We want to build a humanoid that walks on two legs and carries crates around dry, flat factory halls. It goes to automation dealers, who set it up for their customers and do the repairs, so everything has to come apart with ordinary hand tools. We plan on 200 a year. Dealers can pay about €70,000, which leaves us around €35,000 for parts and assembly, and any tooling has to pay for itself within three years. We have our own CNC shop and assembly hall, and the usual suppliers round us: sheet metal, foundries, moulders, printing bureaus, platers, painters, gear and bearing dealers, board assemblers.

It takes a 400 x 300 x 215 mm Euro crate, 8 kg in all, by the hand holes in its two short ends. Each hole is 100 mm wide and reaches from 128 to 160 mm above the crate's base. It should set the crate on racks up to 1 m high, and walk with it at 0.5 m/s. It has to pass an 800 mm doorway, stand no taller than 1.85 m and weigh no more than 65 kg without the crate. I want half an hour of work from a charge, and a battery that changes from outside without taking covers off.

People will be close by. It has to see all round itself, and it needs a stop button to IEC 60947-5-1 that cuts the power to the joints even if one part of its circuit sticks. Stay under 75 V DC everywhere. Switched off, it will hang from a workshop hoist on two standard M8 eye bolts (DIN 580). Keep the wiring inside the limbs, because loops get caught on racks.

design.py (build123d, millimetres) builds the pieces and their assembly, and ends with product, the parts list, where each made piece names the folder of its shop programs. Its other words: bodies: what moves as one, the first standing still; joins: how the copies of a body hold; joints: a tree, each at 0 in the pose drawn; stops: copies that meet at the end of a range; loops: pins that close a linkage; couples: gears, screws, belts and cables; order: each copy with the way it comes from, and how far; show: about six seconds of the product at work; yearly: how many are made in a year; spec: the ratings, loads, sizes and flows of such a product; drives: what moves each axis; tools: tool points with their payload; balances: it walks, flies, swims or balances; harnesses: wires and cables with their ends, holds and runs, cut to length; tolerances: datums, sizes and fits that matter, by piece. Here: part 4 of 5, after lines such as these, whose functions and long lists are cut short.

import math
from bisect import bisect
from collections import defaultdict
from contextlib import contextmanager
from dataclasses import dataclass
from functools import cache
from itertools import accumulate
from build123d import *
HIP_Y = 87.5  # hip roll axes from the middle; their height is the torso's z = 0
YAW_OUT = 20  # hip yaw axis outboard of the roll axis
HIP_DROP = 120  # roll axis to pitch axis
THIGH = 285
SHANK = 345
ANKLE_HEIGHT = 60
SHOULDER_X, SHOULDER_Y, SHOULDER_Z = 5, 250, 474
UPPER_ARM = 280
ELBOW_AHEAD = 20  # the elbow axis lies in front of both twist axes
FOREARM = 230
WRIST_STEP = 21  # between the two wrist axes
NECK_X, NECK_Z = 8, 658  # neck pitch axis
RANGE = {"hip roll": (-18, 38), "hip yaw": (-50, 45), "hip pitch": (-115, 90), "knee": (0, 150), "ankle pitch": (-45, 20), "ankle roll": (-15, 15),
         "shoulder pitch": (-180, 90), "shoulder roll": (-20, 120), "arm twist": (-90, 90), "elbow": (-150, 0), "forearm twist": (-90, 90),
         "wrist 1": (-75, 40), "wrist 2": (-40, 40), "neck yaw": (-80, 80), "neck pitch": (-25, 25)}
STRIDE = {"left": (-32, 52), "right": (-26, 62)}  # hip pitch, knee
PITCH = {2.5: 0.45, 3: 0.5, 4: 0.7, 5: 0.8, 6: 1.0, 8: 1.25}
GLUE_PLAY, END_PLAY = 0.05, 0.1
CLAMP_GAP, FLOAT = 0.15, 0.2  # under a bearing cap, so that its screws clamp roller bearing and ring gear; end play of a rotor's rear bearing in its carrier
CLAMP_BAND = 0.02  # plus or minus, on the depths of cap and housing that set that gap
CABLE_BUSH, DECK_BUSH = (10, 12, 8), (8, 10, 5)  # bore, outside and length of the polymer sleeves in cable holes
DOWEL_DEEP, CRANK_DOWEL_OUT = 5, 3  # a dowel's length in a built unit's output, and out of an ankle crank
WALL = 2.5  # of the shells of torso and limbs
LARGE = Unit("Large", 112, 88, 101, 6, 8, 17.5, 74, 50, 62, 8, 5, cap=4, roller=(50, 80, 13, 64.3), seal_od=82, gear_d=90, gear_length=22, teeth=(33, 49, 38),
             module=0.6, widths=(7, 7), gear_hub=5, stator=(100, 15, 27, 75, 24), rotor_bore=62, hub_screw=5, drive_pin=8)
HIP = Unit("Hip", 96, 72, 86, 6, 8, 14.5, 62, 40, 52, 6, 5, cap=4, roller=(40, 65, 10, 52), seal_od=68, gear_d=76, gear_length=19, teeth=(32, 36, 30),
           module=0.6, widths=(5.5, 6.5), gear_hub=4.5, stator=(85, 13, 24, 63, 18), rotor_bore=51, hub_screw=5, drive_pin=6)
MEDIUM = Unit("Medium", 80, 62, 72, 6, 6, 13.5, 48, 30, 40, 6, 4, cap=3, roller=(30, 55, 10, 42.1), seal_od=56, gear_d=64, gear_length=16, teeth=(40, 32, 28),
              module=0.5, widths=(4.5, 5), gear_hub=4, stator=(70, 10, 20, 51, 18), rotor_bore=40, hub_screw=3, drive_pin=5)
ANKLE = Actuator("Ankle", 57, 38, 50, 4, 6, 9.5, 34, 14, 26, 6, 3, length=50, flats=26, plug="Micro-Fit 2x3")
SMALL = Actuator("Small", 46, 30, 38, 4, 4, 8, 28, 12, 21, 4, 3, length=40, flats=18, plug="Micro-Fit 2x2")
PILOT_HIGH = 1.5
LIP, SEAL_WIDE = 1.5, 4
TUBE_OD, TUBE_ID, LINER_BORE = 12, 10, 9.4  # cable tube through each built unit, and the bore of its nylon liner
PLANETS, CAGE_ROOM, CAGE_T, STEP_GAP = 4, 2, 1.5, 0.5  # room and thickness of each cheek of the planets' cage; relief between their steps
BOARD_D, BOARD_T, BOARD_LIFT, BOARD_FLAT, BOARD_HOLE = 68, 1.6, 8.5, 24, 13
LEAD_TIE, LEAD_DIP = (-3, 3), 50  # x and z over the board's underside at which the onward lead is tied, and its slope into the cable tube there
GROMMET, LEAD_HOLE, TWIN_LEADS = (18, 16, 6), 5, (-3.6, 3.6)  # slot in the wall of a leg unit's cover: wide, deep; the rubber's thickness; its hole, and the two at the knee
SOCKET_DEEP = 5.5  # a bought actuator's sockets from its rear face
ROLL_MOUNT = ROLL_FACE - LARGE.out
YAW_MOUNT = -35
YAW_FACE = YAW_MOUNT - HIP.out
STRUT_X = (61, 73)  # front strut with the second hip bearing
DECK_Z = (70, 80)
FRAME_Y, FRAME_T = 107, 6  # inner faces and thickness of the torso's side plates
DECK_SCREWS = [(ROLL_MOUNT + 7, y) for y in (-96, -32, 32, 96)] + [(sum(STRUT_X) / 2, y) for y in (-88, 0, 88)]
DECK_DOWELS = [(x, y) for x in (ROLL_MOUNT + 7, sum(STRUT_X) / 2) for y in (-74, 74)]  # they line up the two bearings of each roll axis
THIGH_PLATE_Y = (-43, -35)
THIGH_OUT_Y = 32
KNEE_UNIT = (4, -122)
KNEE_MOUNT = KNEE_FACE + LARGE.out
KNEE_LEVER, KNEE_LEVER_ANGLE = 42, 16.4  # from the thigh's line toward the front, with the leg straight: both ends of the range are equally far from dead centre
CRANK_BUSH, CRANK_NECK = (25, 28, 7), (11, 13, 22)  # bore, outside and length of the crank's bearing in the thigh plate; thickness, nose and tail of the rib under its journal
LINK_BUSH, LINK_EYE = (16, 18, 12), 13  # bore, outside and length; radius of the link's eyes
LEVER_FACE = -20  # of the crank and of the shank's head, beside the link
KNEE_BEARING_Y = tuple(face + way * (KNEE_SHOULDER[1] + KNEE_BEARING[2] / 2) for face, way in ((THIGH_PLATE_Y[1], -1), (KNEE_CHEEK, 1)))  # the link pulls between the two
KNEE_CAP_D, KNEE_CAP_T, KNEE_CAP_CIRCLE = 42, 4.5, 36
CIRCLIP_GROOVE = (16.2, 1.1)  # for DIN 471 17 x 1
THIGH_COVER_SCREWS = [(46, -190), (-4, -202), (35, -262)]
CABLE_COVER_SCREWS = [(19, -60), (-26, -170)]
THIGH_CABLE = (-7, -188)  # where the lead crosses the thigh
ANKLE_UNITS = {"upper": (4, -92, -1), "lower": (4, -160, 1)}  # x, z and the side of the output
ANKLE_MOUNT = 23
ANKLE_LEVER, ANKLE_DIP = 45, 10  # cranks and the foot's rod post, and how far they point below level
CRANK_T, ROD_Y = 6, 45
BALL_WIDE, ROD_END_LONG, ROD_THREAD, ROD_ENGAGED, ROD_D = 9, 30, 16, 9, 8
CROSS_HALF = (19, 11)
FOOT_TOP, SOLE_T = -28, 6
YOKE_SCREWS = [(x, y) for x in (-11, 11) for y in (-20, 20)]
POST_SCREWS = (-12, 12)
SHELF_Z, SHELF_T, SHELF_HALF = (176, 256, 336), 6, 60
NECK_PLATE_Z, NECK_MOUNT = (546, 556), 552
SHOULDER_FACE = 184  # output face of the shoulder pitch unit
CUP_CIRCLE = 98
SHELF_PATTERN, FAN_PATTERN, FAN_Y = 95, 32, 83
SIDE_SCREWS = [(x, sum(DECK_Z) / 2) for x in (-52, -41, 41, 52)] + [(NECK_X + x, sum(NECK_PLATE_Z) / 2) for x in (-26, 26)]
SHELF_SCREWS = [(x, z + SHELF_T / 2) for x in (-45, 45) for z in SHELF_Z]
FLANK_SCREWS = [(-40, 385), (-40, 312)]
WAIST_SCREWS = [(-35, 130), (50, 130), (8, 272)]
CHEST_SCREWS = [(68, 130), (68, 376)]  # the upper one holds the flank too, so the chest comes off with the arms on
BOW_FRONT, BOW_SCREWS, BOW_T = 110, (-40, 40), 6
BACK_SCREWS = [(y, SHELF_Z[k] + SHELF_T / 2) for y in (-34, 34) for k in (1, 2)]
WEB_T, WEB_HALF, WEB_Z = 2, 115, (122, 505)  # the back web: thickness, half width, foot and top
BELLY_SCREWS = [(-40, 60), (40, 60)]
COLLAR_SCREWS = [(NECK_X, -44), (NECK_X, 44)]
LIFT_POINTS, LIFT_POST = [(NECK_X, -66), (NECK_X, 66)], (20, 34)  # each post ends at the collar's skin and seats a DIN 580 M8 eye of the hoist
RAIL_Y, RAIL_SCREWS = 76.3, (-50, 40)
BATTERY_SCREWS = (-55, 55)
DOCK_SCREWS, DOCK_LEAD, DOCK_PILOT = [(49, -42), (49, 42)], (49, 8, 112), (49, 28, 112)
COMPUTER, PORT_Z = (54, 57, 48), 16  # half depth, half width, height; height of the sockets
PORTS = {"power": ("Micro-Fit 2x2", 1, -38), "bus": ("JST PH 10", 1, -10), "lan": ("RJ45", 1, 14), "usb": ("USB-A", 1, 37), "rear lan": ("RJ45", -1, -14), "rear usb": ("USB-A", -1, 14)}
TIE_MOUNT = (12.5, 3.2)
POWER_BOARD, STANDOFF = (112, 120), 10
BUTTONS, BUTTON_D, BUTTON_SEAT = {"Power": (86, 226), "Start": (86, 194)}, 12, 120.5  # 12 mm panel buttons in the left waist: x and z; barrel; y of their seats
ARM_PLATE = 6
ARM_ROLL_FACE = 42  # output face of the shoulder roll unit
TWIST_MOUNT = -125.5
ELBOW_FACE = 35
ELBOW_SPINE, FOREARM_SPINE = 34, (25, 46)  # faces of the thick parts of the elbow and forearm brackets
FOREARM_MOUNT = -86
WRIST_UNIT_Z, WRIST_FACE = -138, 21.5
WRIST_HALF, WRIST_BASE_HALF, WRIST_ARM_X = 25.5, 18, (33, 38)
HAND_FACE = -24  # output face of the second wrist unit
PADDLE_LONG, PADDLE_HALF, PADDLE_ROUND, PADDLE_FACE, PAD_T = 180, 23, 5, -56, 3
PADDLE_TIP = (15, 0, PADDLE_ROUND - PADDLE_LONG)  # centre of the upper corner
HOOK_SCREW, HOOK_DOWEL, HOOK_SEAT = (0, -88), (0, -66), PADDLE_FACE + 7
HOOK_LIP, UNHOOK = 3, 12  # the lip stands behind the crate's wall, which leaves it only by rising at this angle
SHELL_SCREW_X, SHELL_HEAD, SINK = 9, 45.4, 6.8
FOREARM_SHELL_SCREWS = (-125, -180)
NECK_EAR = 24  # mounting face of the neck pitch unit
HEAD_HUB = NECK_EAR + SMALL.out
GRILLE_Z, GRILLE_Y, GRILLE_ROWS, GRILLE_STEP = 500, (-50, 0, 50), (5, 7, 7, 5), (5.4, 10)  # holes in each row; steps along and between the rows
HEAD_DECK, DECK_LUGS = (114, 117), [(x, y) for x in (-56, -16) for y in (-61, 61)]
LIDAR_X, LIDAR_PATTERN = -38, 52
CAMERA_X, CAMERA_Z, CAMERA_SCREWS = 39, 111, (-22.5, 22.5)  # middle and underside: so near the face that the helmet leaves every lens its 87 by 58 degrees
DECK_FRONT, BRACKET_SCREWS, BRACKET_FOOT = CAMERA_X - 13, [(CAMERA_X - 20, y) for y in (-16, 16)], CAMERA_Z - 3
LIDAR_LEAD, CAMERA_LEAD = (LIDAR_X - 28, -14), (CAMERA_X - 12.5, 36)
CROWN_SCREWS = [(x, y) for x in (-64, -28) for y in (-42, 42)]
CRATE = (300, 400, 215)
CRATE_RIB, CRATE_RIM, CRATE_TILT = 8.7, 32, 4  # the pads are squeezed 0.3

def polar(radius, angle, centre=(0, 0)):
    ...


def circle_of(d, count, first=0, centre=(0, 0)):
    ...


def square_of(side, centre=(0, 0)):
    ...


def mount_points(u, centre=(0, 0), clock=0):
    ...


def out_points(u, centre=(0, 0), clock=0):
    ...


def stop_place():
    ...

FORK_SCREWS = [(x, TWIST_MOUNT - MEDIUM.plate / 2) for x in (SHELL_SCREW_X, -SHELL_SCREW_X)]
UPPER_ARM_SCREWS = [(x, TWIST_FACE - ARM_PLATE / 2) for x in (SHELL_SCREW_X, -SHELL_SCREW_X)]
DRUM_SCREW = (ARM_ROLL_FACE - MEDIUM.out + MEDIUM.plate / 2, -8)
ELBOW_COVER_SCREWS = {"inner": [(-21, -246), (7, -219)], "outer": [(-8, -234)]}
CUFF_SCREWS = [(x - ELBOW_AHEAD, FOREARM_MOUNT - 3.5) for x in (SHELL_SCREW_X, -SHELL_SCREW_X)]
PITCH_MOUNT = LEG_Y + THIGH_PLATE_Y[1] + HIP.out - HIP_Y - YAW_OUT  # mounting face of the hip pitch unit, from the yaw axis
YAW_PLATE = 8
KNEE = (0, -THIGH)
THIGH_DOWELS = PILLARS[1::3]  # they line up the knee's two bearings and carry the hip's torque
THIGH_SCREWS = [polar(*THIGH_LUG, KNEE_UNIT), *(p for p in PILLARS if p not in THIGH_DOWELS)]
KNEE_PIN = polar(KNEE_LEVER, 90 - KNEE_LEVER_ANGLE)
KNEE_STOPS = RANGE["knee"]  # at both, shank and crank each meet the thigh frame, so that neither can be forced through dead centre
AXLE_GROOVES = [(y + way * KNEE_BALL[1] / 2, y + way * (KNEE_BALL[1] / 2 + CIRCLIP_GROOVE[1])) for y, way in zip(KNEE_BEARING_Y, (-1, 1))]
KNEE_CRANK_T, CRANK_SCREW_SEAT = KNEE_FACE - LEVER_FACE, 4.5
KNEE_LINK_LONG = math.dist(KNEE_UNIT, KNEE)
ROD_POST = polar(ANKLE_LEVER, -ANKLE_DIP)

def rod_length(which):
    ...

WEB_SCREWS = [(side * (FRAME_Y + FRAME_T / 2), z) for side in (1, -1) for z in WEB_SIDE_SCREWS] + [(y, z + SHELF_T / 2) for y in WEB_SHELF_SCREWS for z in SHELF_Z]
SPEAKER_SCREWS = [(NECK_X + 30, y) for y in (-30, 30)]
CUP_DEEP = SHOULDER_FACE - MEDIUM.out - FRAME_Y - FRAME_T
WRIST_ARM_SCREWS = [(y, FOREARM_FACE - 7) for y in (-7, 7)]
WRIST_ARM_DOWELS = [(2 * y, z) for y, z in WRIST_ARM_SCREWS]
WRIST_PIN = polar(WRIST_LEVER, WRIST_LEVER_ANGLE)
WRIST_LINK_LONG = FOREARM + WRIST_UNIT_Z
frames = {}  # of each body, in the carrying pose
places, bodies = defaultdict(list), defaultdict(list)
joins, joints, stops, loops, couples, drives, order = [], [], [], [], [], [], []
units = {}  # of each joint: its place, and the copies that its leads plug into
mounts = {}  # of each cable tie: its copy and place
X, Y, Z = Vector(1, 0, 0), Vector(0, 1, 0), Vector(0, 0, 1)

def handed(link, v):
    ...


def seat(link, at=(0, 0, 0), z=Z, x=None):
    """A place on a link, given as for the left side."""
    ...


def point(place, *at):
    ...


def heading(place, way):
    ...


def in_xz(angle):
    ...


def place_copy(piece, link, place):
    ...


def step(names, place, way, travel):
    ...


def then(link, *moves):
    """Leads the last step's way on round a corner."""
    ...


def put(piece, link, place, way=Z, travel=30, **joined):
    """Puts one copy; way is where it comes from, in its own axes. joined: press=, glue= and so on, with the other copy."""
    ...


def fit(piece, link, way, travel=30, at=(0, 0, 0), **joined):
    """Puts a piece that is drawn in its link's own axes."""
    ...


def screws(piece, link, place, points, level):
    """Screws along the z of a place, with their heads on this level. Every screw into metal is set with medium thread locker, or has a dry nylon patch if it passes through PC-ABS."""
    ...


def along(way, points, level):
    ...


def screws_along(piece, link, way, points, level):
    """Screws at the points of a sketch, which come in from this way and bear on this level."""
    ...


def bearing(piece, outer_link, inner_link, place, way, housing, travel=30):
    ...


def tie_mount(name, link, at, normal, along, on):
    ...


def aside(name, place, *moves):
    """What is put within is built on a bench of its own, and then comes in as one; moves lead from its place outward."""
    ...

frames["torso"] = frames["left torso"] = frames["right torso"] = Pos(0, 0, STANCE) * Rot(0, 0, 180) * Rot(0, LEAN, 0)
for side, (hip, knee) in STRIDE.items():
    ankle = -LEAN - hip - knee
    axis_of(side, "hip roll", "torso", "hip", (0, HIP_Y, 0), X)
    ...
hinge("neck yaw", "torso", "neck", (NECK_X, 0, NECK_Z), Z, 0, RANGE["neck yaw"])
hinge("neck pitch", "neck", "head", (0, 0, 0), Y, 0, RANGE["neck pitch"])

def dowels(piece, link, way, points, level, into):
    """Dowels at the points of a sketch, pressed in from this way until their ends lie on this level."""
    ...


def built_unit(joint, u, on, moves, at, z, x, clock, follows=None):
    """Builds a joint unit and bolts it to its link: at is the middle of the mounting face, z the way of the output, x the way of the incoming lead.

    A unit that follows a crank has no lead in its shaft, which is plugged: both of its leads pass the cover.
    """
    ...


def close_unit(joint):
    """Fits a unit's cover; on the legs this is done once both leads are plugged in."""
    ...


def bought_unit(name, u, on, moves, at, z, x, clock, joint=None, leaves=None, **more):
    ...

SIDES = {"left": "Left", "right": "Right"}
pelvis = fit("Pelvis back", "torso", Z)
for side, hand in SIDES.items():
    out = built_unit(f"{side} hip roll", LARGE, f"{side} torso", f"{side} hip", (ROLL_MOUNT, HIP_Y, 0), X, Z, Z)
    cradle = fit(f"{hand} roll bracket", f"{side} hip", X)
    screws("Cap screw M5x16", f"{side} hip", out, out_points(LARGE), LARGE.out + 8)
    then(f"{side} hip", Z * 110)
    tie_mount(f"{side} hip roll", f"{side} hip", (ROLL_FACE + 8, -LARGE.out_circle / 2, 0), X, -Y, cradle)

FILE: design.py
with aside("pelvis front", frames["torso"], X * 30):
    strut = fit("Pelvis front", "torso", X)
    for side in SIDES:
        bearing("Strut bearing", "torso", f"{side} hip", seat(f"{side} torso", (STRUT_X[0], HIP_Y, 0), X), -Z, strut)
for side in SIDES:
    put("Hip pivot screw", f"{side} hip", seat(f"{side} hip", (STRUT_X[0] - 2, 0, 0), X), glue=bodies[f"{side} hip"][-1])  # retaining compound
    built_unit(f"{side} hip yaw", HIP, f"{side} hip", f"{side} saddle", (0, YAW_OUT, YAW_MOUNT), -Z, -Y, X)
    close_unit(f"{side} hip yaw")
for points, into in ((DECK_DOWELS[:2], pelvis), (DECK_DOWELS[2:], strut)):
    dowels("Dowel 6x20", "torso", Z, points, DECK_Z[0] - 10.5, into)
fit("Pelvis deck", "torso", Z)
screws_along("Cap screw M5x12", "torso", Z, DECK_SCREWS, DECK_Z[0] + 4.5)


# ---------------------------------------------------------------- legs
def ankle_rod(side, which):
    """A rod with its two ball ends, from a crank to the foot's post."""
    way, rod, crank, foot = Y * ANKLE_UNITS[which][2], f"{side} {which} rod", f"{side} {which} crank", f"{side} foot"
    top, bottom = (seat(link, Vector(ROD_POST[0], 0, ROD_POST[1]) + way * ROD_Y, way) for link in (crank, foot))
    up, across = (top.position - bottom.position).normalized(), Vector(heading(top, Z))
    middle = Location(Plane((top.position + bottom.position) / 2, across.cross(up), up))
    with aside(rod, top, Z * 15):
        put(f"{which.title()} ankle rod", rod, middle)
        for link, turn, nut, eye in ((crank, 0, "Thin nut M6", "Rod end eye"), (foot, 180, "Left-hand lock nut", "Left-hand rod end eye")):
            end = middle * Rot(0, turn, 0) * Pos(0, 0, rod_length(which) / 2)
            put(nut, rod, end * Pos(0, 0, -ROD_END_LONG - 3), travel=15)
            step([place_copy(eye, rod, end), place_copy(eye.replace("eye", "ball"), link, end)], end, Z, 15)
    screws("Cap screw M6x16", crank, top, [(0, 0)], BALL_WIDE / 2)
    screws("Cap screw M6x16", foot, bottom, [(0, 0)], BALL_WIDE / 2)
    joints.append({"name": rod, "type": "ball", "on": crank, "moves": rod, "at": point(top, 0, 0, 0), "axis": heading(middle, Z)})
    loops.append({"between": [rod, foot], "type": "ball", "at": point(bottom, 0, 0, 0), "axis": heading(bottom, Z)})


def lower_leg(side, hand):
    shank, cross, foot = (f"{side} {link}" for link in ("shank", "cross", "foot"))
    frame = fit(f"{hand} shank", shank, Z)
    axle = put("Knee axle", shank, seat(shank, z=Y, x=-Z), -Z, 70, press=frame)
    for (which, (x, z, way)), joint, other in zip(ANKLE_UNITS.items(), ("pitch", "roll"), ("roll", "pitch")):
        crank = f"{side} {which} crank"
        out = bought_unit(crank, ANKLE, shank, crank, (x, way * ANKLE_MOUNT, z), Y * way, Z, in_xz(-ANKLE_DIP), f"{side} ankle {joint}", **{"with": f"{side} ankle {other}"})
        with aside(crank, out, Z * 30):
            lever = put("Ankle crank", crank, out * Pos(0, 0, ANKLE.out))
            put("Dowel 3x8", crank, out * Pos(ANKLE.out_circle / 2, 0, ANKLE.out - CRANK_DOWEL_OUT), -Z, press=lever)
        screws("Cap screw M3x10", crank, out, out_points(ANKLE), ANKLE.out + CRANK_T - 3)
    with aside(f"{side} ankle", frames[shank], -Z * 50):
        block = fit("Ankle cross", cross, Z)
        for way in (Y, -Y):
            put("Pitch bush", cross, seat(cross, way * (CROSS_HALF[1] - END_PLAY), way), press=block)
        with aside(foot, frames[foot], -Z * 40):
            yoke = fit("Ankle yoke", foot, Z)
            for way in (X, -X):
                put("Roll bush", foot, seat(foot, way * (CROSS_HALF[0] + 1), -way), travel=12, press=yoke)
            plate = fit("Foot", foot, -Z)
            screws_along("Cap screw M5x12", foot, -Z, YOKE_SCREWS, FOOT_TOP - 6)
            for sole in ("Toe pad", "Heel pad"):
                fit(sole, foot, -Z, at=(0, 0, -ANKLE_HEIGHT), glue=plate)
        for way in (X, -X):
            put("Roll pivot screw", cross, seat(cross, way * (CROSS_HALF[0] - END_PLAY), way))
        fit("Rod post", foot, Z)
        screws_along("Cap screw M5x16", foot, -Z, [(ROD_POST[0], y) for y in POST_SCREWS], FOOT_TOP - 6)
    put("Dowel 10x40", shank, seat(shank, (0, -20, -SHANK), Y), travel=42, press=frame)
    for which in ANKLE_UNITS:
        ankle_rod(side, which)
    return frame, axle


def knee_bearing(side, way, housing):
    """Presses a bearing into this side of the thigh and caps it; gives its ball."""
    thigh, (middle, face) = f"{side} thigh", (KNEE_BEARING_Y[1], THIGH_OUT_Y) if way.Y > 0 else (KNEE_BEARING_Y[0], THIGH_PLATE_Y[0])
    ball = bearing("Knee bearing", thigh, f"{side} shank", seat(thigh, (0, middle, -THIGH), way), Z, housing)
    cap = seat(thigh, (0, face, -THIGH), way, -Z)
    put("Knee bearing cap", thigh, cap)
    screws("Button screw M3x10", thigh, cap, circle_of(KNEE_CAP_CIRCLE, 3), KNEE_CAP_T)
    return ball


def leg(side, hand):
    saddle, thigh, shank, crank, link = (f"{side} {name}" for name in ("saddle", "thigh", "shank", "knee crank", "knee link"))
    bracket = fit(f"{hand} yaw bracket", saddle, -Z)
    screws("Cap screw M5x16", saddle, units[f"{side} hip yaw"]["out"], out_points(HIP), HIP.out + YAW_PLATE)
    tie_mount(f"{side} hip yaw", saddle, (*polar(HIP.out_circle / 2, 60), YAW_FACE - YAW_PLATE), -Z, (*polar(1, 140), 0), bracket)
    hip_out = built_unit(f"{side} hip pitch", HIP, saddle, thigh, (0, PITCH_MOUNT, -HIP_DROP), -Y, Z, Z)
    then(saddle, -Y * 9, X * 160)
    with aside(f"{side} leg", frames[thigh], handed(thigh, -Y * 5), -Z * 120):
        casing, (x, z) = fit(f"{hand} thigh frame", thigh, Y), THIGH_CABLE
        tie_mount(f"{side} knee", thigh, (13, THIGH_OUT_Y, -238), Y, in_xz(75), casing)
        put("Cable bush", thigh, seat(thigh, (x, KNEE_MOUNT - LARGE.plate, z), Y), travel=40, press=casing)
        out = built_unit(f"{side} knee", LARGE, thigh, crank, (KNEE_UNIT[0], KNEE_MOUNT, KNEE_UNIT[1]), -Y, -Z, -in_xz(90 - KNEE_LEVER_ANGLE), crank)
        lever = put("Knee crank", crank, out * Pos(0, 0, LARGE.out) * Rot(0, 0, 180), travel=40)
        screws("Cap screw M5x12", crank, out, out_points(LARGE), LARGE.out + CRANK_SCREW_SEAT)
        outer_ball = knee_bearing(side, Y, casing)
        with aside(f"{side} lower leg", frames[thigh], handed(thigh, -Y * 90)):
            frame, axle = lower_leg(side, hand)
        middle = frames[link] * Location(Plane((0, 0, 0), (KNEE[0] - KNEE_UNIT[0], 0, KNEE[1] - KNEE_UNIT[1]), Y))
        with aside(link, frames[thigh], handed(thigh, -Y * 25)):
            bar = put("Knee link", link, middle)
            for eye in (0, KNEE_LINK_LONG):
                put("Link bush", link, middle * Pos(eye, 0, -LINK_BUSH[2] / 2), press=bar)
        put("Link pin", shank, seat(shank, (KNEE_PIN[0], LEVER_FACE, KNEE_PIN[1]), -Y), travel=45, press=frame)
        dowels("Dowel 6x20", thigh, -Y, THIGH_DOWELS, THIGH_PLATE_Y[1] + 12.5, casing)
        loops.append({"between": [link, shank], "at": point(middle, KNEE_LINK_LONG, 0, 0), "axis": heading(middle, Z)})
        with aside(f"{side} thigh plate", frames[thigh], handed(thigh, -Y * 30)):
            plate = fit(f"{hand} thigh plate", thigh, -Y)
            put("Crank bush", thigh, seat(thigh, (KNEE_UNIT[0], THIGH_PLATE_Y[1] - CRANK_BUSH[2], KNEE_UNIT[1]), Y), press=plate)
        for joint, piece in ((f"{side} knee", frame), (crank, lever)):
            stops.extend({"joint": joint, "at": stop - STRIDE[side][1], "between": [piece, casing]} for stop in KNEE_STOPS)
        tie_mount(f"{side} thigh", thigh, (x, THIGH_PLATE_Y[0], -140), -Y, Z, plate)
        put("Cable bush", thigh, seat(thigh, (x, THIGH_PLATE_Y[1], z), -Y), press=plate)
        screws_along("Button screw M5x16", thigh, -Y, THIGH_SCREWS, THIGH_PLATE_Y[0])
        joins.extend([ball, axle, "press"] for ball in (outer_ball, knee_bearing(side, -Y, plate)))
        for (y, _), way in zip(AXLE_GROOVES, (-Y, Y)):  # they tie the thigh's two sides together
            put("Circlip", shank, seat(shank, (0, y, 0), way), travel=10, snap=axle)
    screws("Cap screw M5x16", thigh, hip_out, out_points(HIP), HIP.out + 8)  # these and the unit's own are driven with the hip yawed 45 degrees, past the other leg
    then(saddle, X * 160)
    tie_mount(f"{side} hip pitch", thigh, (0, THIGH_PLATE_Y[0], -30), -Y, Z, plate)
    for joint in ("hip pitch", "knee"):
        close_unit(f"{side} {joint}")


for side, hand in SIDES.items():
    leg(side, hand)


# ---------------------------------------------------------------- torso
def button_place(name):
    return seat("torso", *along(Y, [BUTTONS[name]], BUTTON_SEAT), Y)


fit("Battery dock", "torso", Z)
screws_along("Cap screw M3x10", "torso", Z, DOCK_SCREWS, DECK_Z[1] + 4)
side_plates = {}
for side in SIDES:
    fit("Battery rail", f"{side} torso", Z, at=(0, RAIL_Y, DECK_Z[1]))
    screws_along("Cap screw M3x16", f"{side} torso", Z, [(x, RAIL_Y) for x in RAIL_SCREWS], DECK_Z[1] + 10)
    side_plates[side] = put("Side plate", "torso", frames["torso"] * Pos(0, FRAME_Y if side == "left" else -FRAME_Y - FRAME_T, 0), handed(side, Y))
    screws_along("Button screw M5x16", f"{side} torso", Y, SIDE_SCREWS[:4], FRAME_Y + FRAME_T)
for level, z in enumerate(SHELF_Z):
    top = z + SHELF_T
    with aside(f"shelf {level + 1}", frames["torso"], X * 150):
        fit("Shelf", "torso", Z, at=(0, 0, z))
        if level == 0:
            for x, y in square_of(SHELF_PATTERN):
                fit("Standoff", "torso", Z, at=(x, y, top))
        else:
            fit(("Motion computer", "Perception computer")[level - 1], "torso", Z, at=(0, 0, top))
        screws_along("Button screw M3x10", "torso", -Z, square_of(SHELF_PATTERN), z)
        if level == 0:
            fit("Power board", "torso", Z, at=(0, 0, top + STANDOFF))
            screws_along("Button screw M3x6", "torso", Z, square_of(SHELF_PATTERN), top + STANDOFF + BOARD_T)
            fit("Inertial unit", "torso", Z, at=(0, FAN_Y, top))
            screws_along("Cap screw M3x10", "torso", Z, square_of(FAN_PATTERN, (0, FAN_Y)), top + 4)
        if level == 2:
            for y in (FAN_Y, -FAN_Y):
                fit("Fan", "torso", Z, at=(0, y, top))
                screws_along("Cap screw M3x16", "torso", Z, square_of(FAN_PATTERN, (0, y))[::2], top + 10)
    for side in SIDES:
        screws_along("Button screw M3x12", f"{side} torso", Y, SHELF_SCREWS[level::len(SHELF_Z)], FRAME_Y + FRAME_T)
with aside("neck plate", frames["torso"], Z * 100):
    fit("Neck plate", "torso", Z)
    neck_out = bought_unit("neck yaw", SMALL, "torso", "neck", (NECK_X, 0, NECK_MOUNT), Z, -X, X)
    for at in LIFT_POINTS:
        fit("Lifting post", "torso", Z, at=(*at, NECK_PLATE_Z[1]))
    screws_along("Cap screw M8x25", "torso", -Z, LIFT_POINTS, NECK_PLATE_Z[0])
    fit("Loudspeaker", "torso", -Z)
    screws_along("Cap screw M3x10", "torso", -Z, SPEAKER_SCREWS, NECK_PLATE_Z[0] - 3)

for side in SIDES:
    torso = f"{side} torso"
    screws_along("Button screw M5x16", torso, Y, SIDE_SCREWS[4:], FRAME_Y + FRAME_T)
    at = (SHOULDER_X, SHOULDER_FACE - MEDIUM.out, SHOULDER_Z)
    cup = seat(torso, at, Y, -Z)
    with aside(f"{side} shoulder cup", cup, Z * 20):
        put("Shoulder cup", torso, cup)
        built_unit(f"{side} shoulder pitch", MEDIUM, torso, f"{side} shoulder", at, Y, -Z, -X)
    screws("Cap screw M4x10", torso, cup, circle_of(CUP_CIRCLE, 6, 30), 5 - CUP_DEEP)
for name, z in (("power button", 152), ("start button", 238)):
    tie_mount(name, "torso", (66, FRAME_Y, z), -Y, Z, side_plates["left"])
for side in SIDES:
    for name, x, z in (("leg", -48, 112), ("arm", -36, 296), ("rear", -52, 296), ("front", 63, 296), ("upper", -42, 420)):
        tie_mount(f"{side} {name}", f"{side} torso", (x, FRAME_Y, z), -Y, Z, side_plates[side])
for side in SIDES:
    close_unit(f"{side} hip roll")
fit("Back web", "torso", -X, 60)
screws_along("Button screw M3x8", "torso", -X, WEB_SCREWS, -SHELF_HALF - WEB_T)
fit("Belly cover", "torso", X, 60)
screws_along("Button screw M3x8", "torso", X, BELLY_SCREWS, STRUT_X[1] + 3)
PANEL_SEAT = FRAME_Y + FRAME_T + 3
for side, hand in SIDES.items():
    fit(f"{hand} flank", f"{side} torso", Y, 130)
    screws_along("Button screw M3x8", f"{side} torso", Y, FLANK_SCREWS, PANEL_SEAT)
with aside("chest", frames["torso"], X * 160):
    fit("Chest shell", "torso", X)
    for _, z in CHEST_SCREWS:
        fit("Chest bow", "torso", -X, 120, at=(0, 0, z))
        screws_along("Tapping screw 2.9x19", "torso", -X, [(y, z) for y in BOW_SCREWS], BOW_FRONT - 10)
for side, hand in SIDES.items():
    torso = f"{side} torso"
    screws_along("Button screw M3x12", torso, Y, CHEST_SCREWS[:1], FRAME_Y + FRAME_T)
    screws_along("Button screw M3x16", torso, Y, CHEST_SCREWS[1:], PANEL_SEAT)
    with aside(f"{side} waist", frames[torso], handed(torso, Y * 130)):
        fit(f"{hand} waist panel", torso, Y)
        for name in BUTTONS if side == "left" else ():
            put(f"{name} button", torso, button_place(name))
            put("Button nut", torso, button_place(name) * Pos(0, 0, -WALL - 2), -Z)
    screws_along("Button screw M3x8", torso, Y, WAIST_SCREWS, PANEL_SEAT)


# ---------------------------------------------------------------- arms
def both_sides(link, points):
    """The inner screws are driven with the arm swung forward, clear of the flank."""
    for way in (1, -1):
        screws_along("Countersunk screw M3x10", link, Y * way, points, way * (SHELL_HEAD - 0.04))
    then(link, -Y * 3, -X * 160)


def arm_frame(side, hand):
    shoulder, upper, elbow, cuff, forearm, wrist, palm, crank, link = (
        f"{side} {name}" for name in ("shoulder", "upper arm", "elbow", "cuff", "forearm", "wrist", "hand", "wrist crank", "wrist link"))

    def bolt(moves, out):
        screws("Cap screw M4x12", moves, out, out_points(MEDIUM), MEDIUM.out + ARM_PLATE)

    bracket = put("Shoulder bracket", shoulder, frames[shoulder] * Rot(0 if side == "left" else 180, 0, 0), Y)
    bolt(shoulder, units[f"{side} shoulder pitch"]["out"])
    tie_mount(f"{side} shoulder pitch", shoulder, (-21, SHOULDER_FACE - SHOULDER_Y + ARM_PLATE, 0), Y, -X, bracket)
    out = built_unit(f"{side} shoulder roll", MEDIUM, shoulder, upper, (ARM_ROLL_FACE - MEDIUM.out, 0, 0), X, -Y, Z)
    put("Shoulder drum", shoulder, frames[shoulder] * Rot(0 if side == "left" else 180, 0, 0), Y, 70)
    for way in (1, -1):
        screws_along("Button screw M3x8", shoulder, Z * way, [DRUM_SCREW], way * 44)
    with aside(upper, frames[upper], X * 60):
        tie_mount(f"{side} shoulder roll", upper, (ARM_ROLL_FACE + ARM_PLATE, 0, -32), X, -Z, fit("Upper arm bracket", upper, X))
        twist_out = built_unit(f"{side} arm twist", MEDIUM, upper, elbow, (0, 0, TWIST_MOUNT), -Z, X, -Y)
    bolt(upper, out)
    bracket = fit(f"{hand} elbow bracket", elbow, -Z)
    bolt(elbow, twist_out)
    tie_mount(f"{side} arm twist", elbow, (0, ELBOW_FACE - MEDIUM.out, -168), -Y, -Z, bracket)
    out = built_unit(f"{side} elbow", MEDIUM, elbow, cuff, (ELBOW_AHEAD, ELBOW_FACE - MEDIUM.out, -UPPER_ARM), Y, in_xz(120), in_xz(73))
    fit("Upper arm front shell", elbow, X, 50)
    fit(f"{hand} inner elbow cover", elbow, -Y, 50)
    then(elbow, -X * 200)
    screws_along("Button screw M3x8", elbow, -Y, ELBOW_COVER_SCREWS["inner"], ELBOW_FACE - MEDIUM.out - 3)
    then(elbow, -Y * 75, -X * 160)
    fit(f"{hand} outer elbow cover", elbow, Y, 60)
    screws_along("Button screw M3x8", elbow, Y, ELBOW_COVER_SCREWS["outer"], ELBOW_SPINE + 3)
    fit("Upper arm rear shell", elbow, -X, 50)
    both_sides(elbow, UPPER_ARM_SCREWS)
    with aside(cuff, frames[cuff], handed(cuff, Y * 90)):
        tie_mount(f"{side} elbow", cuff, in_xz(253) * 30 + Y * (ELBOW_FACE + ARM_PLATE), Y, in_xz(253), fit(f"{hand} forearm bracket", cuff, Y))
        twist_out = bought_unit(f"{side} forearm twist", SMALL, cuff, forearm, (-ELBOW_AHEAD, 0, FOREARM_MOUNT), -Z, Y, X)
    bolt(cuff, out)
    with aside(f"{side} wrist base", frames[forearm], -Z * 30):
        base = fit("Wrist base", forearm, -Z)
        for way in (1, -1):
            dowels("Dowel 3x8", forearm, X * way, WRIST_ARM_DOWELS, way * (WRIST_ARM_X[0] - 4.5), base)
    screws("Cap screw M3x10", forearm, twist_out, out_points(SMALL), SMALL.out + 5)
    out = bought_unit(f"{side} wrist 1", SMALL, forearm, crank, (WRIST_FACE - SMALL.out, 0, WRIST_UNIT_Z), X, Z, (0, *WRIST_PIN))
    put("Wrist crank", crank, out * Pos(0, 0, SMALL.out))
    screws("Button screw M3x8", crank, out, out_points(SMALL), SMALL.out + WRIST_HALF - WRIST_FACE - 2)
    with aside(wrist, frames[forearm], -X * 70):
        block = fit(f"{hand} wrist block", wrist, Z)
        hand_out = bought_unit(f"{side} wrist 2", SMALL, wrist, palm, (0, HAND_FACE + SMALL.out, -WRIST_STEP), -Y, Z, X)
        for way in (X, -X):
            put("Dowel 6x20", wrist, seat(wrist, way * (WRIST_ARM_X[1] - 20), way), press=block)
        wrist_arm(forearm, -1)
    screws_along("Button screw M4x12", forearm, -X, WRIST_ARM_SCREWS, -WRIST_ARM_X[1])
    bar = seat(link, (-1.5, 0, 0), X, -Z)
    put("Wrist link", link, bar)
    for carrier in (crank, wrist):
        put("Wrist link screw", carrier, seat(carrier, (WRIST_HALF, *WRIST_PIN), X))
    loops.append({"between": [link, wrist], "at": point(bar, WRIST_LINK_LONG, 0, 1.5), "axis": heading(bar, Z)})
    wrist_arm(forearm, 1)
    screws_along("Button screw M4x12", forearm, X, WRIST_ARM_SCREWS, WRIST_ARM_X[1])
    paddle = frames[palm] * Rot(0, 0, 0 if side == "left" else 180)
    blade = put("Paddle", palm, paddle, -Y)
    screws("Cap screw M3x10", palm, hand_out, out_points(SMALL), SMALL.out + 5)
    then(palm, -Y * 30, X * 100)
    put("Paddle pad", palm, paddle, -Y, glue=blade)


def wrist_arm(forearm, way):
    with aside(f"{forearm} {'front' if way > 0 else 'rear'} arm", frames[forearm], X * way * 15):
        arm = put("Wrist arm", forearm, frames[forearm] * Rot(0, 0, 90 - 90 * way))
        put("Pivot bush", forearm, seat(forearm, (way * WRIST_ARM_X[0], 0, -FOREARM), -X * way), press=arm)


def arm_shells(side, hand):
    upper, cuff, forearm = (f"{side} {name}" for name in ("upper arm", "cuff", "forearm"))
    fit("Shoulder front shell", upper, X, 70)
    fit("Shoulder rear shell", upper, -X, 70)
    both_sides(upper, FORK_SCREWS)
    fit(f"{hand} outer cuff", cuff, Y, 50)
    fit(f"{hand} inner cuff", cuff, -Y, 60)
    then(cuff, -X * 120)
    both_sides(cuff, CUFF_SCREWS)
    for way in (1, -1):
        put("Forearm shell", forearm, frames[forearm] * Rot(0, 0, 90 - 90 * way), X, 45)
        screws_along("Button screw M3x8", forearm, X * way, [(0, z) for z in FOREARM_SHELL_SCREWS], way * (WRIST_ARM_X[1] + 3.5))


for side, hand in SIDES.items():
    arm_frame(side, hand)
    arm_shells(side, hand)

# ---------------------------------------------------------------- neck and head
fit("Collar", "torso", Z, 50)
screws_along("Button screw M3x8", "torso", Z, COLLAR_SCREWS, NECK_PLATE_Z[1] + 3)
post = fit("Neck post", "neck", Z, 45)
screws("Cap screw M3x10", "neck", neck_out, out_points(SMALL), SMALL.out + 5)
head_out = bought_unit("neck pitch", SMALL, "neck", "head", (0, NECK_EAR, 0), Y, -Z, X, leaves=-X * 55)
fit("Left head frame", "head", Y, 60)
screws("Cap screw M3x10", "head", head_out, out_points(SMALL), SMALL.out + 3)
fit("Right head frame", "head", -Y, 60)
put("Neck pivot screw", "neck", seat("neck", (0, 1 - HEAD_HUB, 0), -Y))
put("Thin nut M6", "neck", seat("neck", (0, 6 - HEAD_HUB, 0), Y), travel=6.5)
then("neck", -X * 110)
for side, hand in SIDES.items():
    fit(f"{hand} hub cap", "head", handed(side, Y), glue=f"{hand} head frame-1")  # a dab of silicone, so that it can be prised off
with aside("helmet", frames["head"], Vector(40, 0, 50), Vector(60, 0, 90)):
    crown = fit("Crown", "head", Z)
    with aside("sensors", frames["head"], -Z * 70):
        deck = fit("Sensor deck", "head", Z)
        fit("Deck bush", "head", Z, at=(*LIDAR_LEAD, HEAD_DECK[1] - DECK_BUSH[2]), glue=deck)
        fit("Lidar", "head", Z, 45, at=(LIDAR_X, 0, HEAD_DECK[1]))
        screws_along("Button screw M3x8", "head", -Z, square_of(LIDAR_PATTERN, (LIDAR_X, 0)), HEAD_DECK[0])
        fit("Camera bracket", "head", -Z)
        screws_along("Button screw M3x10", "head", -Z, BRACKET_SCREWS, BRACKET_FOOT)
        lens_case = fit("Depth camera", "head", Z, at=(CAMERA_X, 0, CAMERA_Z))
        screws_along("Button screw M3x8", "head", -Z, [(CAMERA_X, y) for y in CAMERA_SCREWS], BRACKET_FOOT)
        fit("Brow panel", "head", X, glue=lens_case)
        for at in CROWN_SCREWS:
            fit("Crown spacer", "head", Z, 40, at=(*at, HEAD_DECK[1]), glue=deck)
    screws_along("Tapping screw 2.9x45", "head", -Z, CROWN_SCREWS, HEAD_DECK[0])
    face_ring = fit("Face ring", "head", X, glue=crown)
    for side, hand in SIDES.items():
        joins.append([fit(f"{hand} head trim", "head", handed(side, Y), 80, glue=crown), face_ring, "glue"])
for way in (1, -1):  # these come in by the open cheeks, through which the driver reaches them from below
    screws_along("Button screw M3x6", "head", -Z, [p for p in DECK_LUGS if p[1] * way > 0], HEAD_DECK[0] - 3)
    then("head", -Z * 12, Y * way * 100)

# ---------------------------------------------------------------- last covers, battery and crate
for side, hand in SIDES.items():
    thigh = f"{side} thigh"
    with aside(f"{side} thigh cover", frames[thigh], handed(thigh, Y * 70)):
        fit(f"{hand} thigh spur", thigh, in_xz(150), glue=fit(f"{hand} thigh cover", thigh, Y))
    screws_along("Button screw M3x8", thigh, Y, THIGH_COVER_SCREWS, THIGH_OUT_Y + 3)
    fit(f"{hand} cable cover", thigh, -Y, 15)
    screws_along("Button screw M3x8", thigh, -Y, CABLE_COVER_SCREWS, THIGH_PLATE_Y[0] - 3)
    then(thigh, -Y * 12, X * 200)
with aside("back", frames["torso"], -X * 130):
    fit("Back shell", "torso", -X)
    put("Stop button", "torso", frames["torso"] * stop_place(), travel=35)
    put("Stop button nut", "torso", frames["torso"] * stop_place() * Pos(0, 0, -7), -Z)
screws_along("Button screw M3x8", "torso", -X, BACK_SCREWS, -SHELF_HALF - 3)
fit("Battery", "torso", -X, 240)
screws_along("Cap screw M4x12", "torso", -X, [(y, sum(DECK_Z) / 2) for y in BATTERY_SCREWS], ROLL_MOUNT - 4)

# The crate hangs by its hand holes on the two hooks, which reach 40 before and 30 behind its middle; the pads steady its walls, and the paddles' tips its rim.
TIP = (frames["left hand"] * Pos(*PADDLE_TIP)).position
CRATE_PLACE = Pos(TIP.X, 0, TIP.Z) * Rot(0, CRATE_TILT, 0) * Pos(CRATE[0] / 2 - 58, 0, PADDLE_ROUND + CRATE_RIM - CRATE[2])
put("Crate", "crate", CRATE_PLACE, travel=CRATE[2])
for side, paddle in zip(SIDES, places["Paddle"]):
    palm = f"{side} hand"
    with aside(f"{side} hook", frames[palm], handed(palm, -Y * 30), X * 160):
        hook = put("Paddle hook", palm, paddle)
        put("Dowel 3x8", palm, seat(palm, (0, PADDLE_FACE - 4, HOOK_DOWEL[1]), Y), press=hook)
    screws_along("Cap screw M6x16", palm, Y, [HOOK_SCREW], HOOK_SEAT)
joints.append({"name": "crate", "type": "slide", "on": "left hand", "moves": "crate", "at": point(CRATE_PLACE, 0, 0, 0), "axis": heading(CRATE_PLACE, (0, *polar(1, UNHOOK))),
               "range": [0, 2 * CRATE[1]], "after": {"right arm twist": RANGE["arm twist"][1]}, "loose": True, "holds_by": ["Paddle pad-1", "Crate-1"]})
order[0] = {"put": order[0]["put"]}


# ================================================================ wiring
# Rails
#   BATTERY  45 to 63 V from the pack through its dock, 40 A fuse. The pack's own switch precharges it, and is on only while the power button closes the dock's pilot pair.
#   DRIVES   the same through two relays in series, K1 and K2; each coil hangs on its own opener of the stop button, and drops within 20 ms.
#            They close only when the start button is pressed, after the board's controller has found each of them open and has precharged the drives.
#            Slow blade fuses, which pass twice their rating for the length of a joint's stroke: each leg 15 A, each arm 7.5 A, neck 3 A. Each chain bears its fuse to its end.
#            From 65 V a chopper burns what braking returns, up to 380 W; every drive bears 72 V.
#   COMPUTER two branches of 2 A ahead of the relays. The computers give 5 V over USB to camera, inertial unit and loudspeaker.
#   +12V     1 A from the power board's converter: two fans, the lidar, the relays' coils and the board's controller, which reports a stop on the neck's bus.
# Drivers
#   Each built unit has its drive board, with three half bridges and both encoders on it; the leads of the motor and of its thermistor are soldered in.
#   Each bought actuator holds its own driver and encoders. No joint has a brake.
#   Each limb is one chain of supply and CAN FD, which the motion computer masters. It has 120 ohms on the power board, and its last actuator's terminator switched on.
#   A chain passes the hollow shafts of hip, shoulder and elbow, the knee's hollow axle and the through leads of forearm twist and neck yaw; it crosses the wrist in a loop.
#   At a hollow shaft it is tied to the drive board's saddle and to the moving link. Inside the shaft's liner its wires lie loose and without braid, so that each twists by itself.
#   The nets named +60V carry the pack's voltage. Nothing is on mains, and the frame is insulated from both poles.
harnesses = []
LEG_AMPS, ARM_AMPS, NECK_AMPS = 14, 7, 3  # what the controller lets a whole chain draw without end
BRAID = "black braid"  # the wires lie loose in it, so that they slide on each other; each data pair is twisted
CONTACT = {"amps": 8.5}  # Micro-Fit 3.0 at its full rating


def spots(link, *points):
    return [point(frames[link], *handed(link, p)) for p in points]


def end_on(copy, by, place, at, out, row, **more):
    return {"on": copy, "by": by, "at": point(place, *at), "out": heading(place, out), "row": heading(place, row), **more}


def power_board(ref):
    return {"board": "Power board-1", "ref": ref, "keyed": "by a label that names its socket"}


def port(level, name):
    plug, way, y = PORTS[name]
    return end_on(("Motion computer-1", "Perception computer-1")[level - 1], plug, frames["torso"], (way * COMPUTER[0], y, SHELF_Z[level] + SHELF_T + PORT_Z), X * way, Y)


def socket(name, way=1):
    """Where the chain enters a unit (way 1) or leaves it (-1)."""
    unit = units[name]
    if "board" in unit:
        return {"board": unit["board"], "ref": "J1" if way > 0 else "J2"}
    return end_on(unit["case"], unit["size"].plug, unit["place"], (way * unit["size"].flats / 2, 0, SOCKET_DEEP - unit["size"].length), X * way, Y)


def mouth(name):
    """The braid of an onward lead starts here, just inside the output flange."""
    u, place = units[name]["size"], units[name]["place"]
    return {"at": point(place, 0, 0, u.out - 2), "along": heading(place, Z)}


def notch(name, across=0, outside=-2):
    u = units[name]["size"]
    return [point(units[name]["place"], u.od / 2 + outside, across, u.lead_z)]


def grommet_hold(name, across=0):
    u, place = units[name]["size"], units[name]["place"]
    return {"by": units[name]["grommet"], "at": point(place, (u.stator[0] + GROMMET[2]) / 2, across, u.lead_z), "along": heading(place, X)}


def saddle_hold(name):
    board = units[name]["place"] * Rot(180, 0, 0) * Pos(0, 0, -units[name]["size"].board_z)
    return {"tie": units[name]["saddle"], "at": point(board, LEAD_TIE[0], 0, LEAD_TIE[1]), "along": heading(board, in_xz(-LEAD_DIP))}


def harness(name, after, ends, *runs, thick=5, holds=None, **more):
    """A run names its ends and holds, the free lengths between them and the points that it is led by."""
    ties = {stop for run in runs for stop in (run["via"] if isinstance(run, dict) else run) if isinstance(stop, str) and stop in mounts}
    tied = {tie: {"tie": mounts[tie][0], "at": point(mounts[tie][1], 0, 0, TIE_MOUNT[1] + thick / 2 + 0.2), "along": heading(mounts[tie][1], X)} for tie in sorted(ties)}
    harnesses.append({"name": name, "after": after, "ends": ends, "holds": tied | (holds or {}), "runs": list(runs), **more})


def chain(name, after, a, b, amps, *run, limb=None, bare=(), **holds):
    """One link of a limb's chain, of thin-walled flexing wires, tied down with its joint at mid-range. Between two six-pin plugs the supply takes two wires each way."""
    pins = [(1, 2, 3, 6, 4, 5) if "board" in end or end["by"] == ANKLE.plug else (1, 2, 3, 4) for end in (a, b)]
    ways = min(map(len, pins)) // 2 - 1
    size = "AWG22" if amps / ways < 4 else "AWG18"
    plus, high, low = (f"{limb}{own}>{net}" if limb else net for own, net in (("", "+60V"), ("_H", "CANH"), ("_L", "CANL")))
    supply = [(plus, f"{size} flex PTFE red", amps / ways), ("GND", f"{size} flex PTFE black", amps / ways)]
    cores = supply + [(high, "AWG26 flex PTFE white", 0.05), (low, "AWG26 flex PTFE blue", 0.05)] + supply
    ends = {"a": a | CONTACT, "b": b | CONTACT | {"fitted_in_place": True, "keyed": "by a label, and by a lead that reaches no other socket"}}
    inside = ["a", *bare]
    harness(name, after, ends, *[inside] * bool(bare), {"via": [inside[-1], *run, "b"], "cover": BRAID}, thick=5.2 if size == "AWG18" else 4, holds=holds,
            wires=[[net, f"a.{p}", f"b.{q}", wire, load] for (net, wire, load), p, q in zip(cores, *pins)])


def onward(side, unit, to, amps, *run, plugged=None, across=0):
    """The lead that is plugged and tied in a unit before its cover goes on, and goes into the next unit once that is bolted on."""
    a, b = f"{side} {unit}", f"{side} {to}"
    later = {"after": plugged or f"@{b} unit"}
    u = units[a]["size"]
    holds = {"saddle": saddle_hold(a), "mouth": mouth(a)} | ({"grommet": grommet_hold(b, across) | later} if "grommet" in units[b] else {})
    chain(f"{a} lead", units[a]["saddle"], socket(a, -1), socket(b) | later, amps, *run, bare=(10, "saddle", round(u.out - u.board_z) + 3, "mouth"), **holds)


def through_lead(a, b, amps, *run):
    unit = units[a]
    chain(f"{a} lead", units[b]["case"], end_on(unit["output"], "lead", unit["out"], (0, 0, SMALL.out + PILOT_HIGH), Z, Y), socket(b), amps, *run)


FRAME_DONE = mounts["right upper"][0]
for side, (leg_ref, arm_ref) in {"left": ("J2", "J4"), "right": ("J3", "J5")}.items():
    def on(link, *points):
        return spots(f"{side} {link}", *points)

    knee = f"{side} knee"
    hip_hole, ankle_hole = TWIN_LEADS
    chain(f"{side} leg trunk", FRAME_DONE, power_board(leg_ref), socket(f"{side} hip roll"), LEG_AMPS, 180, *on("torso", (-44, 52, 234), (-40, 78, 210), (-42, 86, 179)), f"{side} leg",
          145, *on("torso", (-66, 98, 88), (-100, 92, 84), (-140, 88, 80)), "grommet", 22, limb=f"{side.upper()}_LEG", grommet=grommet_hold(f"{side} hip roll"))
    onward(side, "hip roll", "hip yaw", LEG_AMPS, 42, *on("hip", (-55, -6, 0), (-50, -17, 0)), f"{side} hip roll",
           90, *on("hip", (-44, -46, 8), (-22, -50, 24), (-4, -42, 32)), "grommet", 14)
    onward(side, "hip yaw", "hip pitch", LEG_AMPS, 55, *on("saddle", (6, -2, -62), (19, 6, -67)), f"{side} hip yaw", 25, "grommet", 14)
    onward(side, "hip pitch", "knee", LEG_AMPS, 42, *on("thigh", (0, -46, -5)), f"{side} hip pitch", 115, f"{side} thigh",
           195, *on("thigh", (-7, -50, -174), (-7, -38, -189), (-7, 4, -188), (-4, 55, -190)), *notch(knee, hip_hole, 8), "grommet", 23, plugged=f"@{side} leg", across=hip_hole)
    chain(f"{side} ankle lead", units[knee]["grommet"], socket(knee, -1), socket(f"{side} upper crank") | {"after": f"@{side} leg"}, LEG_AMPS,
          75, *(point(units[knee]["place"], x, 10.5, LARGE.lead_z - 1.5) for x in (10, 32)), "grommet", 85, *on("thigh", (14, 70, -194), (17, 52, -210)), knee,
          175, *on("thigh", (6, 44, -262), (2, 48, -278), (0, 38, -THIGH), (0, 12, -THIGH)), *on("shank", (0, 0, -12), (3, 3, -36), (4, 18, -58)), grommet=grommet_hold(knee, ankle_hole))
    chain(f"{side} ankle link", units[f"{side} lower crank"]["case"], socket(f"{side} upper crank", -1), socket(f"{side} lower crank"), LEG_AMPS,
          65, *on("shank", (4, 19, -124), (4, 0, -126), (4, -19, -128)))
    chain(f"{side} arm trunk", FRAME_DONE, power_board(arm_ref), socket(f"{side} shoulder pitch"), ARM_AMPS, 145, *on("torso", (-36, 26, 234), (-30, 66, 240), (-34, 86, 259)), f"{side} arm",
          165, *on("torso", (-36, 88, 339), (-24, 92, 372), (0, 105, 402)), *notch(f"{side} shoulder pitch"), limb=f"{side.upper()}_ARM")
    onward(side, "shoulder pitch", "shoulder roll", ARM_AMPS, 32, *on("shoulder", (-4, -56, 0)), f"{side} shoulder pitch", 30, *on("shoulder", (-31, -47, 0)))
    onward(side, "shoulder roll", "arm twist", ARM_AMPS, 43, *on("upper arm", (51, 0, -4), (54, 0, -18)), f"{side} shoulder roll",
           48, *on("upper arm", (53, 0, -48), (44, 0, -63)), plugged=f"@{side} upper arm")
    onward(side, "arm twist", "elbow", ARM_AMPS, 38, f"{side} arm twist", 122, *on("elbow", (-2, 4, -202), (-7, -22, -212), (-8, -34, -228)), *notch(f"{side} elbow"))
    onward(side, "elbow", "forearm twist", ARM_AMPS, 40, *on("cuff", (-1, 44, -4), (-5, 47, -17)), f"{side} elbow",
           49, *on("cuff", (-13, 44, -45), (-17, 31, -52)), plugged=f"@{side} cuff")
    through_lead(f"{side} forearm twist", f"{side} wrist 1", ARM_AMPS, 39, *on("forearm", (-3, 0, -105), (-12, 0, -110), (-19, 0, -114)))
    chain(f"{side} wrist lead", f"@{side} wrist", socket(f"{side} wrist 1", -1), socket(f"{side} wrist 2"), ARM_AMPS, 110, *on("forearm", (-16, -6, -175), (0, 4, -195), (0, 17, -215)))

chain("neck trunk", FRAME_DONE, power_board("J6"), socket("neck yaw"), NECK_AMPS, 165, *spots("torso", (-54, -10, 236), (-54, -60, 244), (-47, -86, 259)), "right rear",
      285, *spots("torso", (-47, -86, 339), (-48, -70, 420), (-42, -24, 505)), limb="NECK")
through_lead("neck yaw", "neck pitch", NECK_AMPS, 85, *spots("neck", (0, -5, -56)))

TORSO, SHELF_TOP = frames["torso"], [z + SHELF_T for z in SHELF_Z]


def pair(name, a, b, net, wire, amps, *run, after=FRAME_DONE, back="GND", pins=(1, 2)):
    harness(name, after, {"a": a, "b": b}, {"via": ["a", *run, "b"], "cover": "twisted"}, thick=3.2,
            wires=[[own, f"a.{pin}", f"b.{pin}", f"{wire} silicone {colour}", amps] for own, pin, colour in zip((net, back), pins, ("red", "black"))])


def patch(name, kind, a, b, *run, after=FRAME_DONE):
    harness(name, after, {"a": a, "b": b}, ["a", *run, "b"], thick=3.6, cables=[{"kind": kind, "d": 3.6, "from": "a", "to": "b", "amps": 0.6}])


pair("battery lead", power_board("J1") | {"mm2": 10}, end_on("Battery dock-1", "lead", TORSO, DOCK_LEAD, Z, Y), "BATTERY", "10 mm2", 40,
     135, *spots("torso", (102, 26, 186), (88, 18, 160), (56, 10, 144)), pins=(2, 1))
power, start = (end_on(f"{name} button-1", "lead", button_place(name), (0, 0, -18), -Z, X) for name in BUTTONS)
pair("pilot loop", power, end_on("Battery dock-1", "JST XH 2", TORSO, DOCK_PILOT, Z, Y), "PILOT", "AWG26", 0.01,
     105, *spots("torso", (90, 84, 212), (80, 84, 180)), "power button", 115, *spots("torso", (54, 88, 132), (49, 50, 142)), after="@left waist", back="PILOT_BACK")
pair("start loop", start, power_board("J14"), "+12V", "AWG26", 0.01, 75, *spots("torso", (80, 84, 200)), "start button", 110, *spots("torso", (52, 84, 250), (24, 56, 232)),
     after="@left waist", back="START")
for level, name, ref in ((1, "motion", "J8"), (2, "perception", "J9")):
    pair(f"{name} computer supply", power_board(ref), port(level, "power"), f"COMPUTER_{level}", "AWG22", 0.6,
         95 * level, *spots("torso", (56 + 6 * level, -14 - 14 * level, 238), (68 + 10 * level, -26 - 10 * level, SHELF_TOP[level])))
harness("bus lead", FRAME_DONE, {"a": power_board("J7"), "b": port(1, "bus")}, {"via": ["a", 110, *spots("torso", (58, -3, 232), (80, -8, 262)), "b"], "cover": "twisted"},
        wires=[[f"{limb}_{line}", f"a.{2 * k + n}", f"b.{2 * k + n}", f"AWG26 silicone {colour}", 0.05]
               for k, limb in enumerate(("LEFT_LEG", "RIGHT_LEG", "LEFT_ARM", "RIGHT_ARM", "NECK")) for n, line, colour in ((1, "H", "white"), (2, "L", "blue"))])
patch("computer link", "Cat6", port(1, "lan"), port(2, "lan"), 130, *spots("torso", (114, 14, 318)))
patch("inertial unit lead", "USB cable", end_on("Inertial unit-1", "lead", TORSO, (20, FAN_Y, SHELF_TOP[0] + 11), X, Y), port(1, "usb"), 180, *spots("torso", (76, 78, 200), (106, 52, 246)))
patch("loudspeaker lead", "USB cable", end_on("Loudspeaker-1", "lead", TORSO, (73, 50, GRILLE_Z - 24), -Z, Y), port(2, "usb"),
      190, *spots("torso", (74, 56, 430), (78, 62, 376), (100, 62, 346)))
for side, ref in (("left", "J11"), ("right", "J12")):
    fan = end_on(f"Fan-{1 + (side == 'right')}", "lead", TORSO, handed(side, (20, FAN_Y, SHELF_TOP[2] + 5)), X, Y)
    pair(f"{side} fan lead", power_board(ref), fan, "+12V", "AWG26", 0.1, 120, *spots(f"{side} torso", (34, 60, 230), (44, 82, 259)), f"{side} front",
         80, *spots(f"{side} torso", (44, 86, 336)))
tabs = {str(k): point(TORSO * stop_place(), *at, -28) for k, at in enumerate(square_of(7), 1)}
harness("stop loop", FRAME_DONE, {"a": power_board("J10"), "b": end_on("Stop button-1", "spade 2.8", TORSO * stop_place(), (0, 0, -28), -Z, Y, pins=tabs)},
        {"via": ["a", 120, *spots("torso", (-54, 66, 232), (-47, 86, 259)), "left rear", 275, *spots("torso", (-47, 86, 339), (-50, 70, 420), (-40, 26, 490)), "b"], "cover": "twisted"},
        thick=4.2, wires=[[net, f"a.{k}", f"b.{k}", f"AWG22 silicone {colour}", 0.1]
                          for k, (net, colour) in enumerate((("+12V", "red"), ("COIL_1", "yellow"), ("+12V", "red"), ("COIL_2", "orange")), 1)])

# The head's two cables hang in a loop behind the neck.
camera = end_on("Depth camera-1", "lead", frames["head"], (*CAMERA_LEAD, CAMERA_Z + 12.5), -X, Y)
patch("camera lead", "USB robot cable", camera, port(2, "rear usb"), 572, *spots("head", (-72, 35, 125), (-93, 26, 100), (-76, 16, 50), (-46, 5, -20)),
      *spots("torso", (-35, 4, 570), (-35, 26, 524), (-42, 88, 478)), "left upper", 165, *spots("torso", (-61, 90, 394), (-100, 48, 364)), after="@sensors")
lidar = end_on("Lidar-1", "lead", frames["head"], (*LIDAR_LEAD, HEAD_DECK[1]), -Z, Y)
harness("lidar lead", "@sensors", {"a": lidar, "data": port(2, "rear lan") | {"fitted_in_place": True}, "power": power_board("J13") | {"fitted_in_place": True}},
        {"via": ["a", 450, *spots("head", (-74, -10, 56), (-48, -5, -20)), *spots("torso", (-35, -4, 570), (-35, -26, 528), (-42, -88, 478)), "right upper"], "cover": "twisted " + BRAID},
        {"via": ["right upper", 165, *spots("torso", (-61, -90, 394), (-100, -48, 364)), "data"], "cover": "twisted"},
        {"via": ["right upper", 250, *spots("torso", (-44, -72, 339), (-44, -70, 259), (-40, -58, 228)), "power"], "cover": "twisted"}, thick=4.5,
        wires=[["+12V", "a.1", "power.1", "AWG26 silicone red", 0.55], ["GND", "a.2", "power.2", "AWG26 silicone black", 0.55],
               *([net, f"a.{k}", f"data.{pin}", f"AWG26 silicone {colour}", 0.02]
                 for k, (net, pin, colour) in enumerate((("TX+", 1, "white"), ("TX-", 2, "orange"), ("RX+", 3, "grey"), ("RX-", 6, "green")), 3))])


# ================================================================ parts list
pieces, tolerances = {}, {}
ALLOY, FRAME_ALLOY = "aluminium 7075-T6", "aluminium 6061-T6"
BLACK_METAL, WHITE, BLACK = "black anodised", "white paint", "black paint"

def made(material, finish, *names):
    for name in names:
        for own in ([f"{hand} {name[2:]}" for hand in SIDES.values()] if name.startswith("* ") else [name]):
            pieces[own] = {"folder": own.lower().replace(" ", "_"), "material": material, "finish": finish}


def buy(name, sold_as, material, finish, grams, **more):
    pieces[name] = {"bought": sold_as, "material": material, "finish": finish, "grams": grams, **more}


def thread(d, points, z0, z1, male=False, pitch=None, **more):
    return [{"male": male, "d": d, "pitch": pitch or PITCH[d], "from": [*p, z0], "to": [*p, z1], **more} for p in points]


def held_depth(datum, face):
    return {"datums": [list(datum)], "features": [{"at": list(face), "place": CLAMP_BAND}]}


# "* " stands for a left and a right piece.
made("PC-ABS", WHITE, "Chest shell", "Back shell", "Shoulder front shell", "Shoulder rear shell", "Upper arm front shell", "Upper arm rear shell", "Forearm shell", "* head trim")
made("PC-ABS", BLACK, "* flank", "* waist panel", "* inner elbow cover", "* thigh cover", "Crown", "* head frame")
made("PA12", WHITE, "* outer cuff", "* inner cuff")
made("PA12", BLACK, "Collar", "* outer elbow cover", "Face ring", "Belly cover", "Shoulder drum", "* cable cover", "* thigh spur", "* hub cap", "Brow panel")
made("PA12", "white plastic", "Lead saddle")
made(ALLOY, BLACK_METAL, "Pelvis back", "Pelvis front", "Pelvis deck", "* roll bracket", "* yaw bracket", "* thigh frame", "* thigh plate", "Lifting post", "* shank",
     "Ankle crank", "Ankle cross", "Ankle yoke", "Rod post", "Knee bearing cap", "Shoulder bracket", "Upper arm bracket", "* elbow bracket",
     "* forearm bracket", "Wrist base", "Wrist arm", "Wrist crank", "* wrist block")
made(FRAME_ALLOY, BLACK_METAL, "Foot", "Side plate", "Back web", "Shelf", "Neck plate", "Shoulder cup", "Neck post", "Paddle", "Paddle hook", "Chest bow", "Sensor deck", "Camera bracket")
made("alloy steel 42CrMo4", "blackened steel", "Knee crank", "Knee link", "Knee axle")
made("steel C45", "blackened steel", "Upper ankle rod", "Lower ankle rod")
made("bearing steel 100Cr6", "ground steel", "Link pin")
made("phosphor bronze", "bronze", "Wrist link")
made("acetal (POM)", "black plastic", "Battery rail")
made("rubber NBR", "black rubber", "Toe pad", "Heel pad", "Paddle pad", "Lead grommet", "Twin lead grommet")
made("FR4", "green", "Drive board", "Power board")

# Motor N m; then grams of stator, rotor, ring gear, output ring gear, planet set, sun, and the roller bearing's rings.
UNIT_DATA = {LARGE: (2.4, 507, 177, 268, 300, 285, 24, 157, 113), HIP: (1.4, 334, 120, 199, 165, 147, 21, 93, 67), MEDIUM: (0.75, 193, 72, 130, 79, 77, 20, 71, 49)}
for u, (torque, stator_g, rotor_g, ring_g, output_g, planets_g, sun_g, outer_g, inner_g) in UNIT_DATA.items():
    motor = f"brushless joint motor kit D{u.stator[0]} L{u.stator[1]} with thermistor and formed leads, 20 poles, rotor bore {u.rotor_bore}, to 72 V, {torque} N m"
    reducer = (f"Wolfrom planetary reducer, hollow component set {u.gear_d} x {u.gear_length}, {u.ratio:g} to 1: "
               f"sun shaft {u.teeth[0]}, {PLANETS} planets {u.teeth[1]} and {u.teeth[2]}, fixed ring {u.fixed_ring}, output ring {u.output_ring} teeth, module {u.module}, hardened")
    rollers = "crossed roller bearing {} x {} x {}, split outer ring".format(*u.roller)
    made(ALLOY, BLACK_METAL, *(f"{u.name} {name}" for name in ("housing", "bearing cap", "carrier", "rear cover")))
    made(ALLOY, "aluminium", f"{u.name} output flange", f"{u.name} rotor shaft")
    made(FRAME_ALLOY, "aluminium", f"{u.name} cable tube")
    tolerances[f"{u.name} housing"] = held_depth((u.mount_circle / 2, 0, -u.cap - CLAMP_GAP), (u.gear_d / 2 - 2, 0, u.web_z))
    tolerances[f"{u.name} bearing cap"] = held_depth((u.mount_circle / 2, 0, -u.cap), (u.roller[1] / 2 - 1, 0, u.roller_top))
    buy(f"{u.name} shaft liner", f"thin-walled nylon sleeving {LINER_BORE} x {TUBE_ID}, cut to length for the {u.name.lower()} unit", "PA12", "white plastic", 0.6)
    buy(f"{u.name} stator", motor, "laminated silicon steel and copper", "copper", stator_g)
    buy(f"{u.name} rotor", motor, "steel ring with neodymium magnets", "nickel", rotor_g)
    buy(f"{u.name} ring gear", reducer, "steel", "blackened steel", ring_g)
    buy(f"{u.name} output ring gear", reducer, "steel", "steel", output_g, threads=thread(u.hub_screw, circle_of(u.hub_circle, 3, 60), u.hub_z, u.plate_z))
    buy(f"{u.name} planet set", reducer, "steel", "steel", planets_g)
    buy(f"{u.name} sun gear", reducer, "steel", "steel", sun_g)
    buy(f"{u.name} roller bearing outer ring", rollers, "bearing steel", "ground steel", outer_g)
    buy(f"{u.name} roller bearing inner ring", rollers, "bearing steel", "ground steel", inner_g)
    buy(f"{u.name} output seal", f"shaft seal {u.flange} x {u.seal_od} x {SEAL_WIDE}, NBR, turned to size by the seal maker", "rubber NBR", "black rubber", 4)
for name, number in (("Rotor", 6803), ("Strut", 6000)):
    pieces[f"{name} bearing outer ring"] = pieces[f"{name} bearing inner ring"] = {"bought": f"BEARING {number}"}
for name, grams in (("outer", 19), ("inner", 23)):
    buy(f"Knee bearing {name} ring", "spherical plain bearing GE 17 C, 17 x 30 x 14, PTFE-lined, 22 kN swinging, 56 kN at rest", "bearing steel", "ground steel", grams)
buy("Circlip", "shaft circlip DIN 471 17 x 1, groove {} x {}".format(*CIRCLIP_GROOVE), "spring steel", "blackened spring steel", 0.8)
STANDARDS = {"Cap screw": "ISO4762", "Button screw": "ISO7380", "Countersunk screw": "ISO10642", "Tapping screw": "TAPPING", "Dowel": "ISO2338", "Thin nut": "ISO4035"}
for name in places:
    kind, _, size = name.rpartition(" ")
    if kind in STANDARDS:
        pieces[name] = {"bought": f"{STANDARDS[kind]} {size}"}
for u, sold_as, case_g, output_g in ((ANKLE, "planetary joint actuator 57 x 50, 36 to 1, 24 to 72 V, 14 N m, 42 peak, CAN FD driver with switched terminator, two encoders", 400, 70),
                                     (SMALL, "planetary joint actuator 46 x 40, 25 to 1, 24 to 72 V, 5 N m, 14 peak, CAN FD driver with switched terminator, two encoders, through lead", 200, 40)):
    buy(f"{u.name} actuator case", sold_as, "aluminium", BLACK_METAL, case_g, threads=thread(u.screw, mount_points(u), 0, -8))
    buy(f"{u.name} actuator output", sold_as, "steel", "steel", output_g, threads=thread(u.screw, out_points(u), u.out, u.out - 8))
AXIS = [(0, 0)]
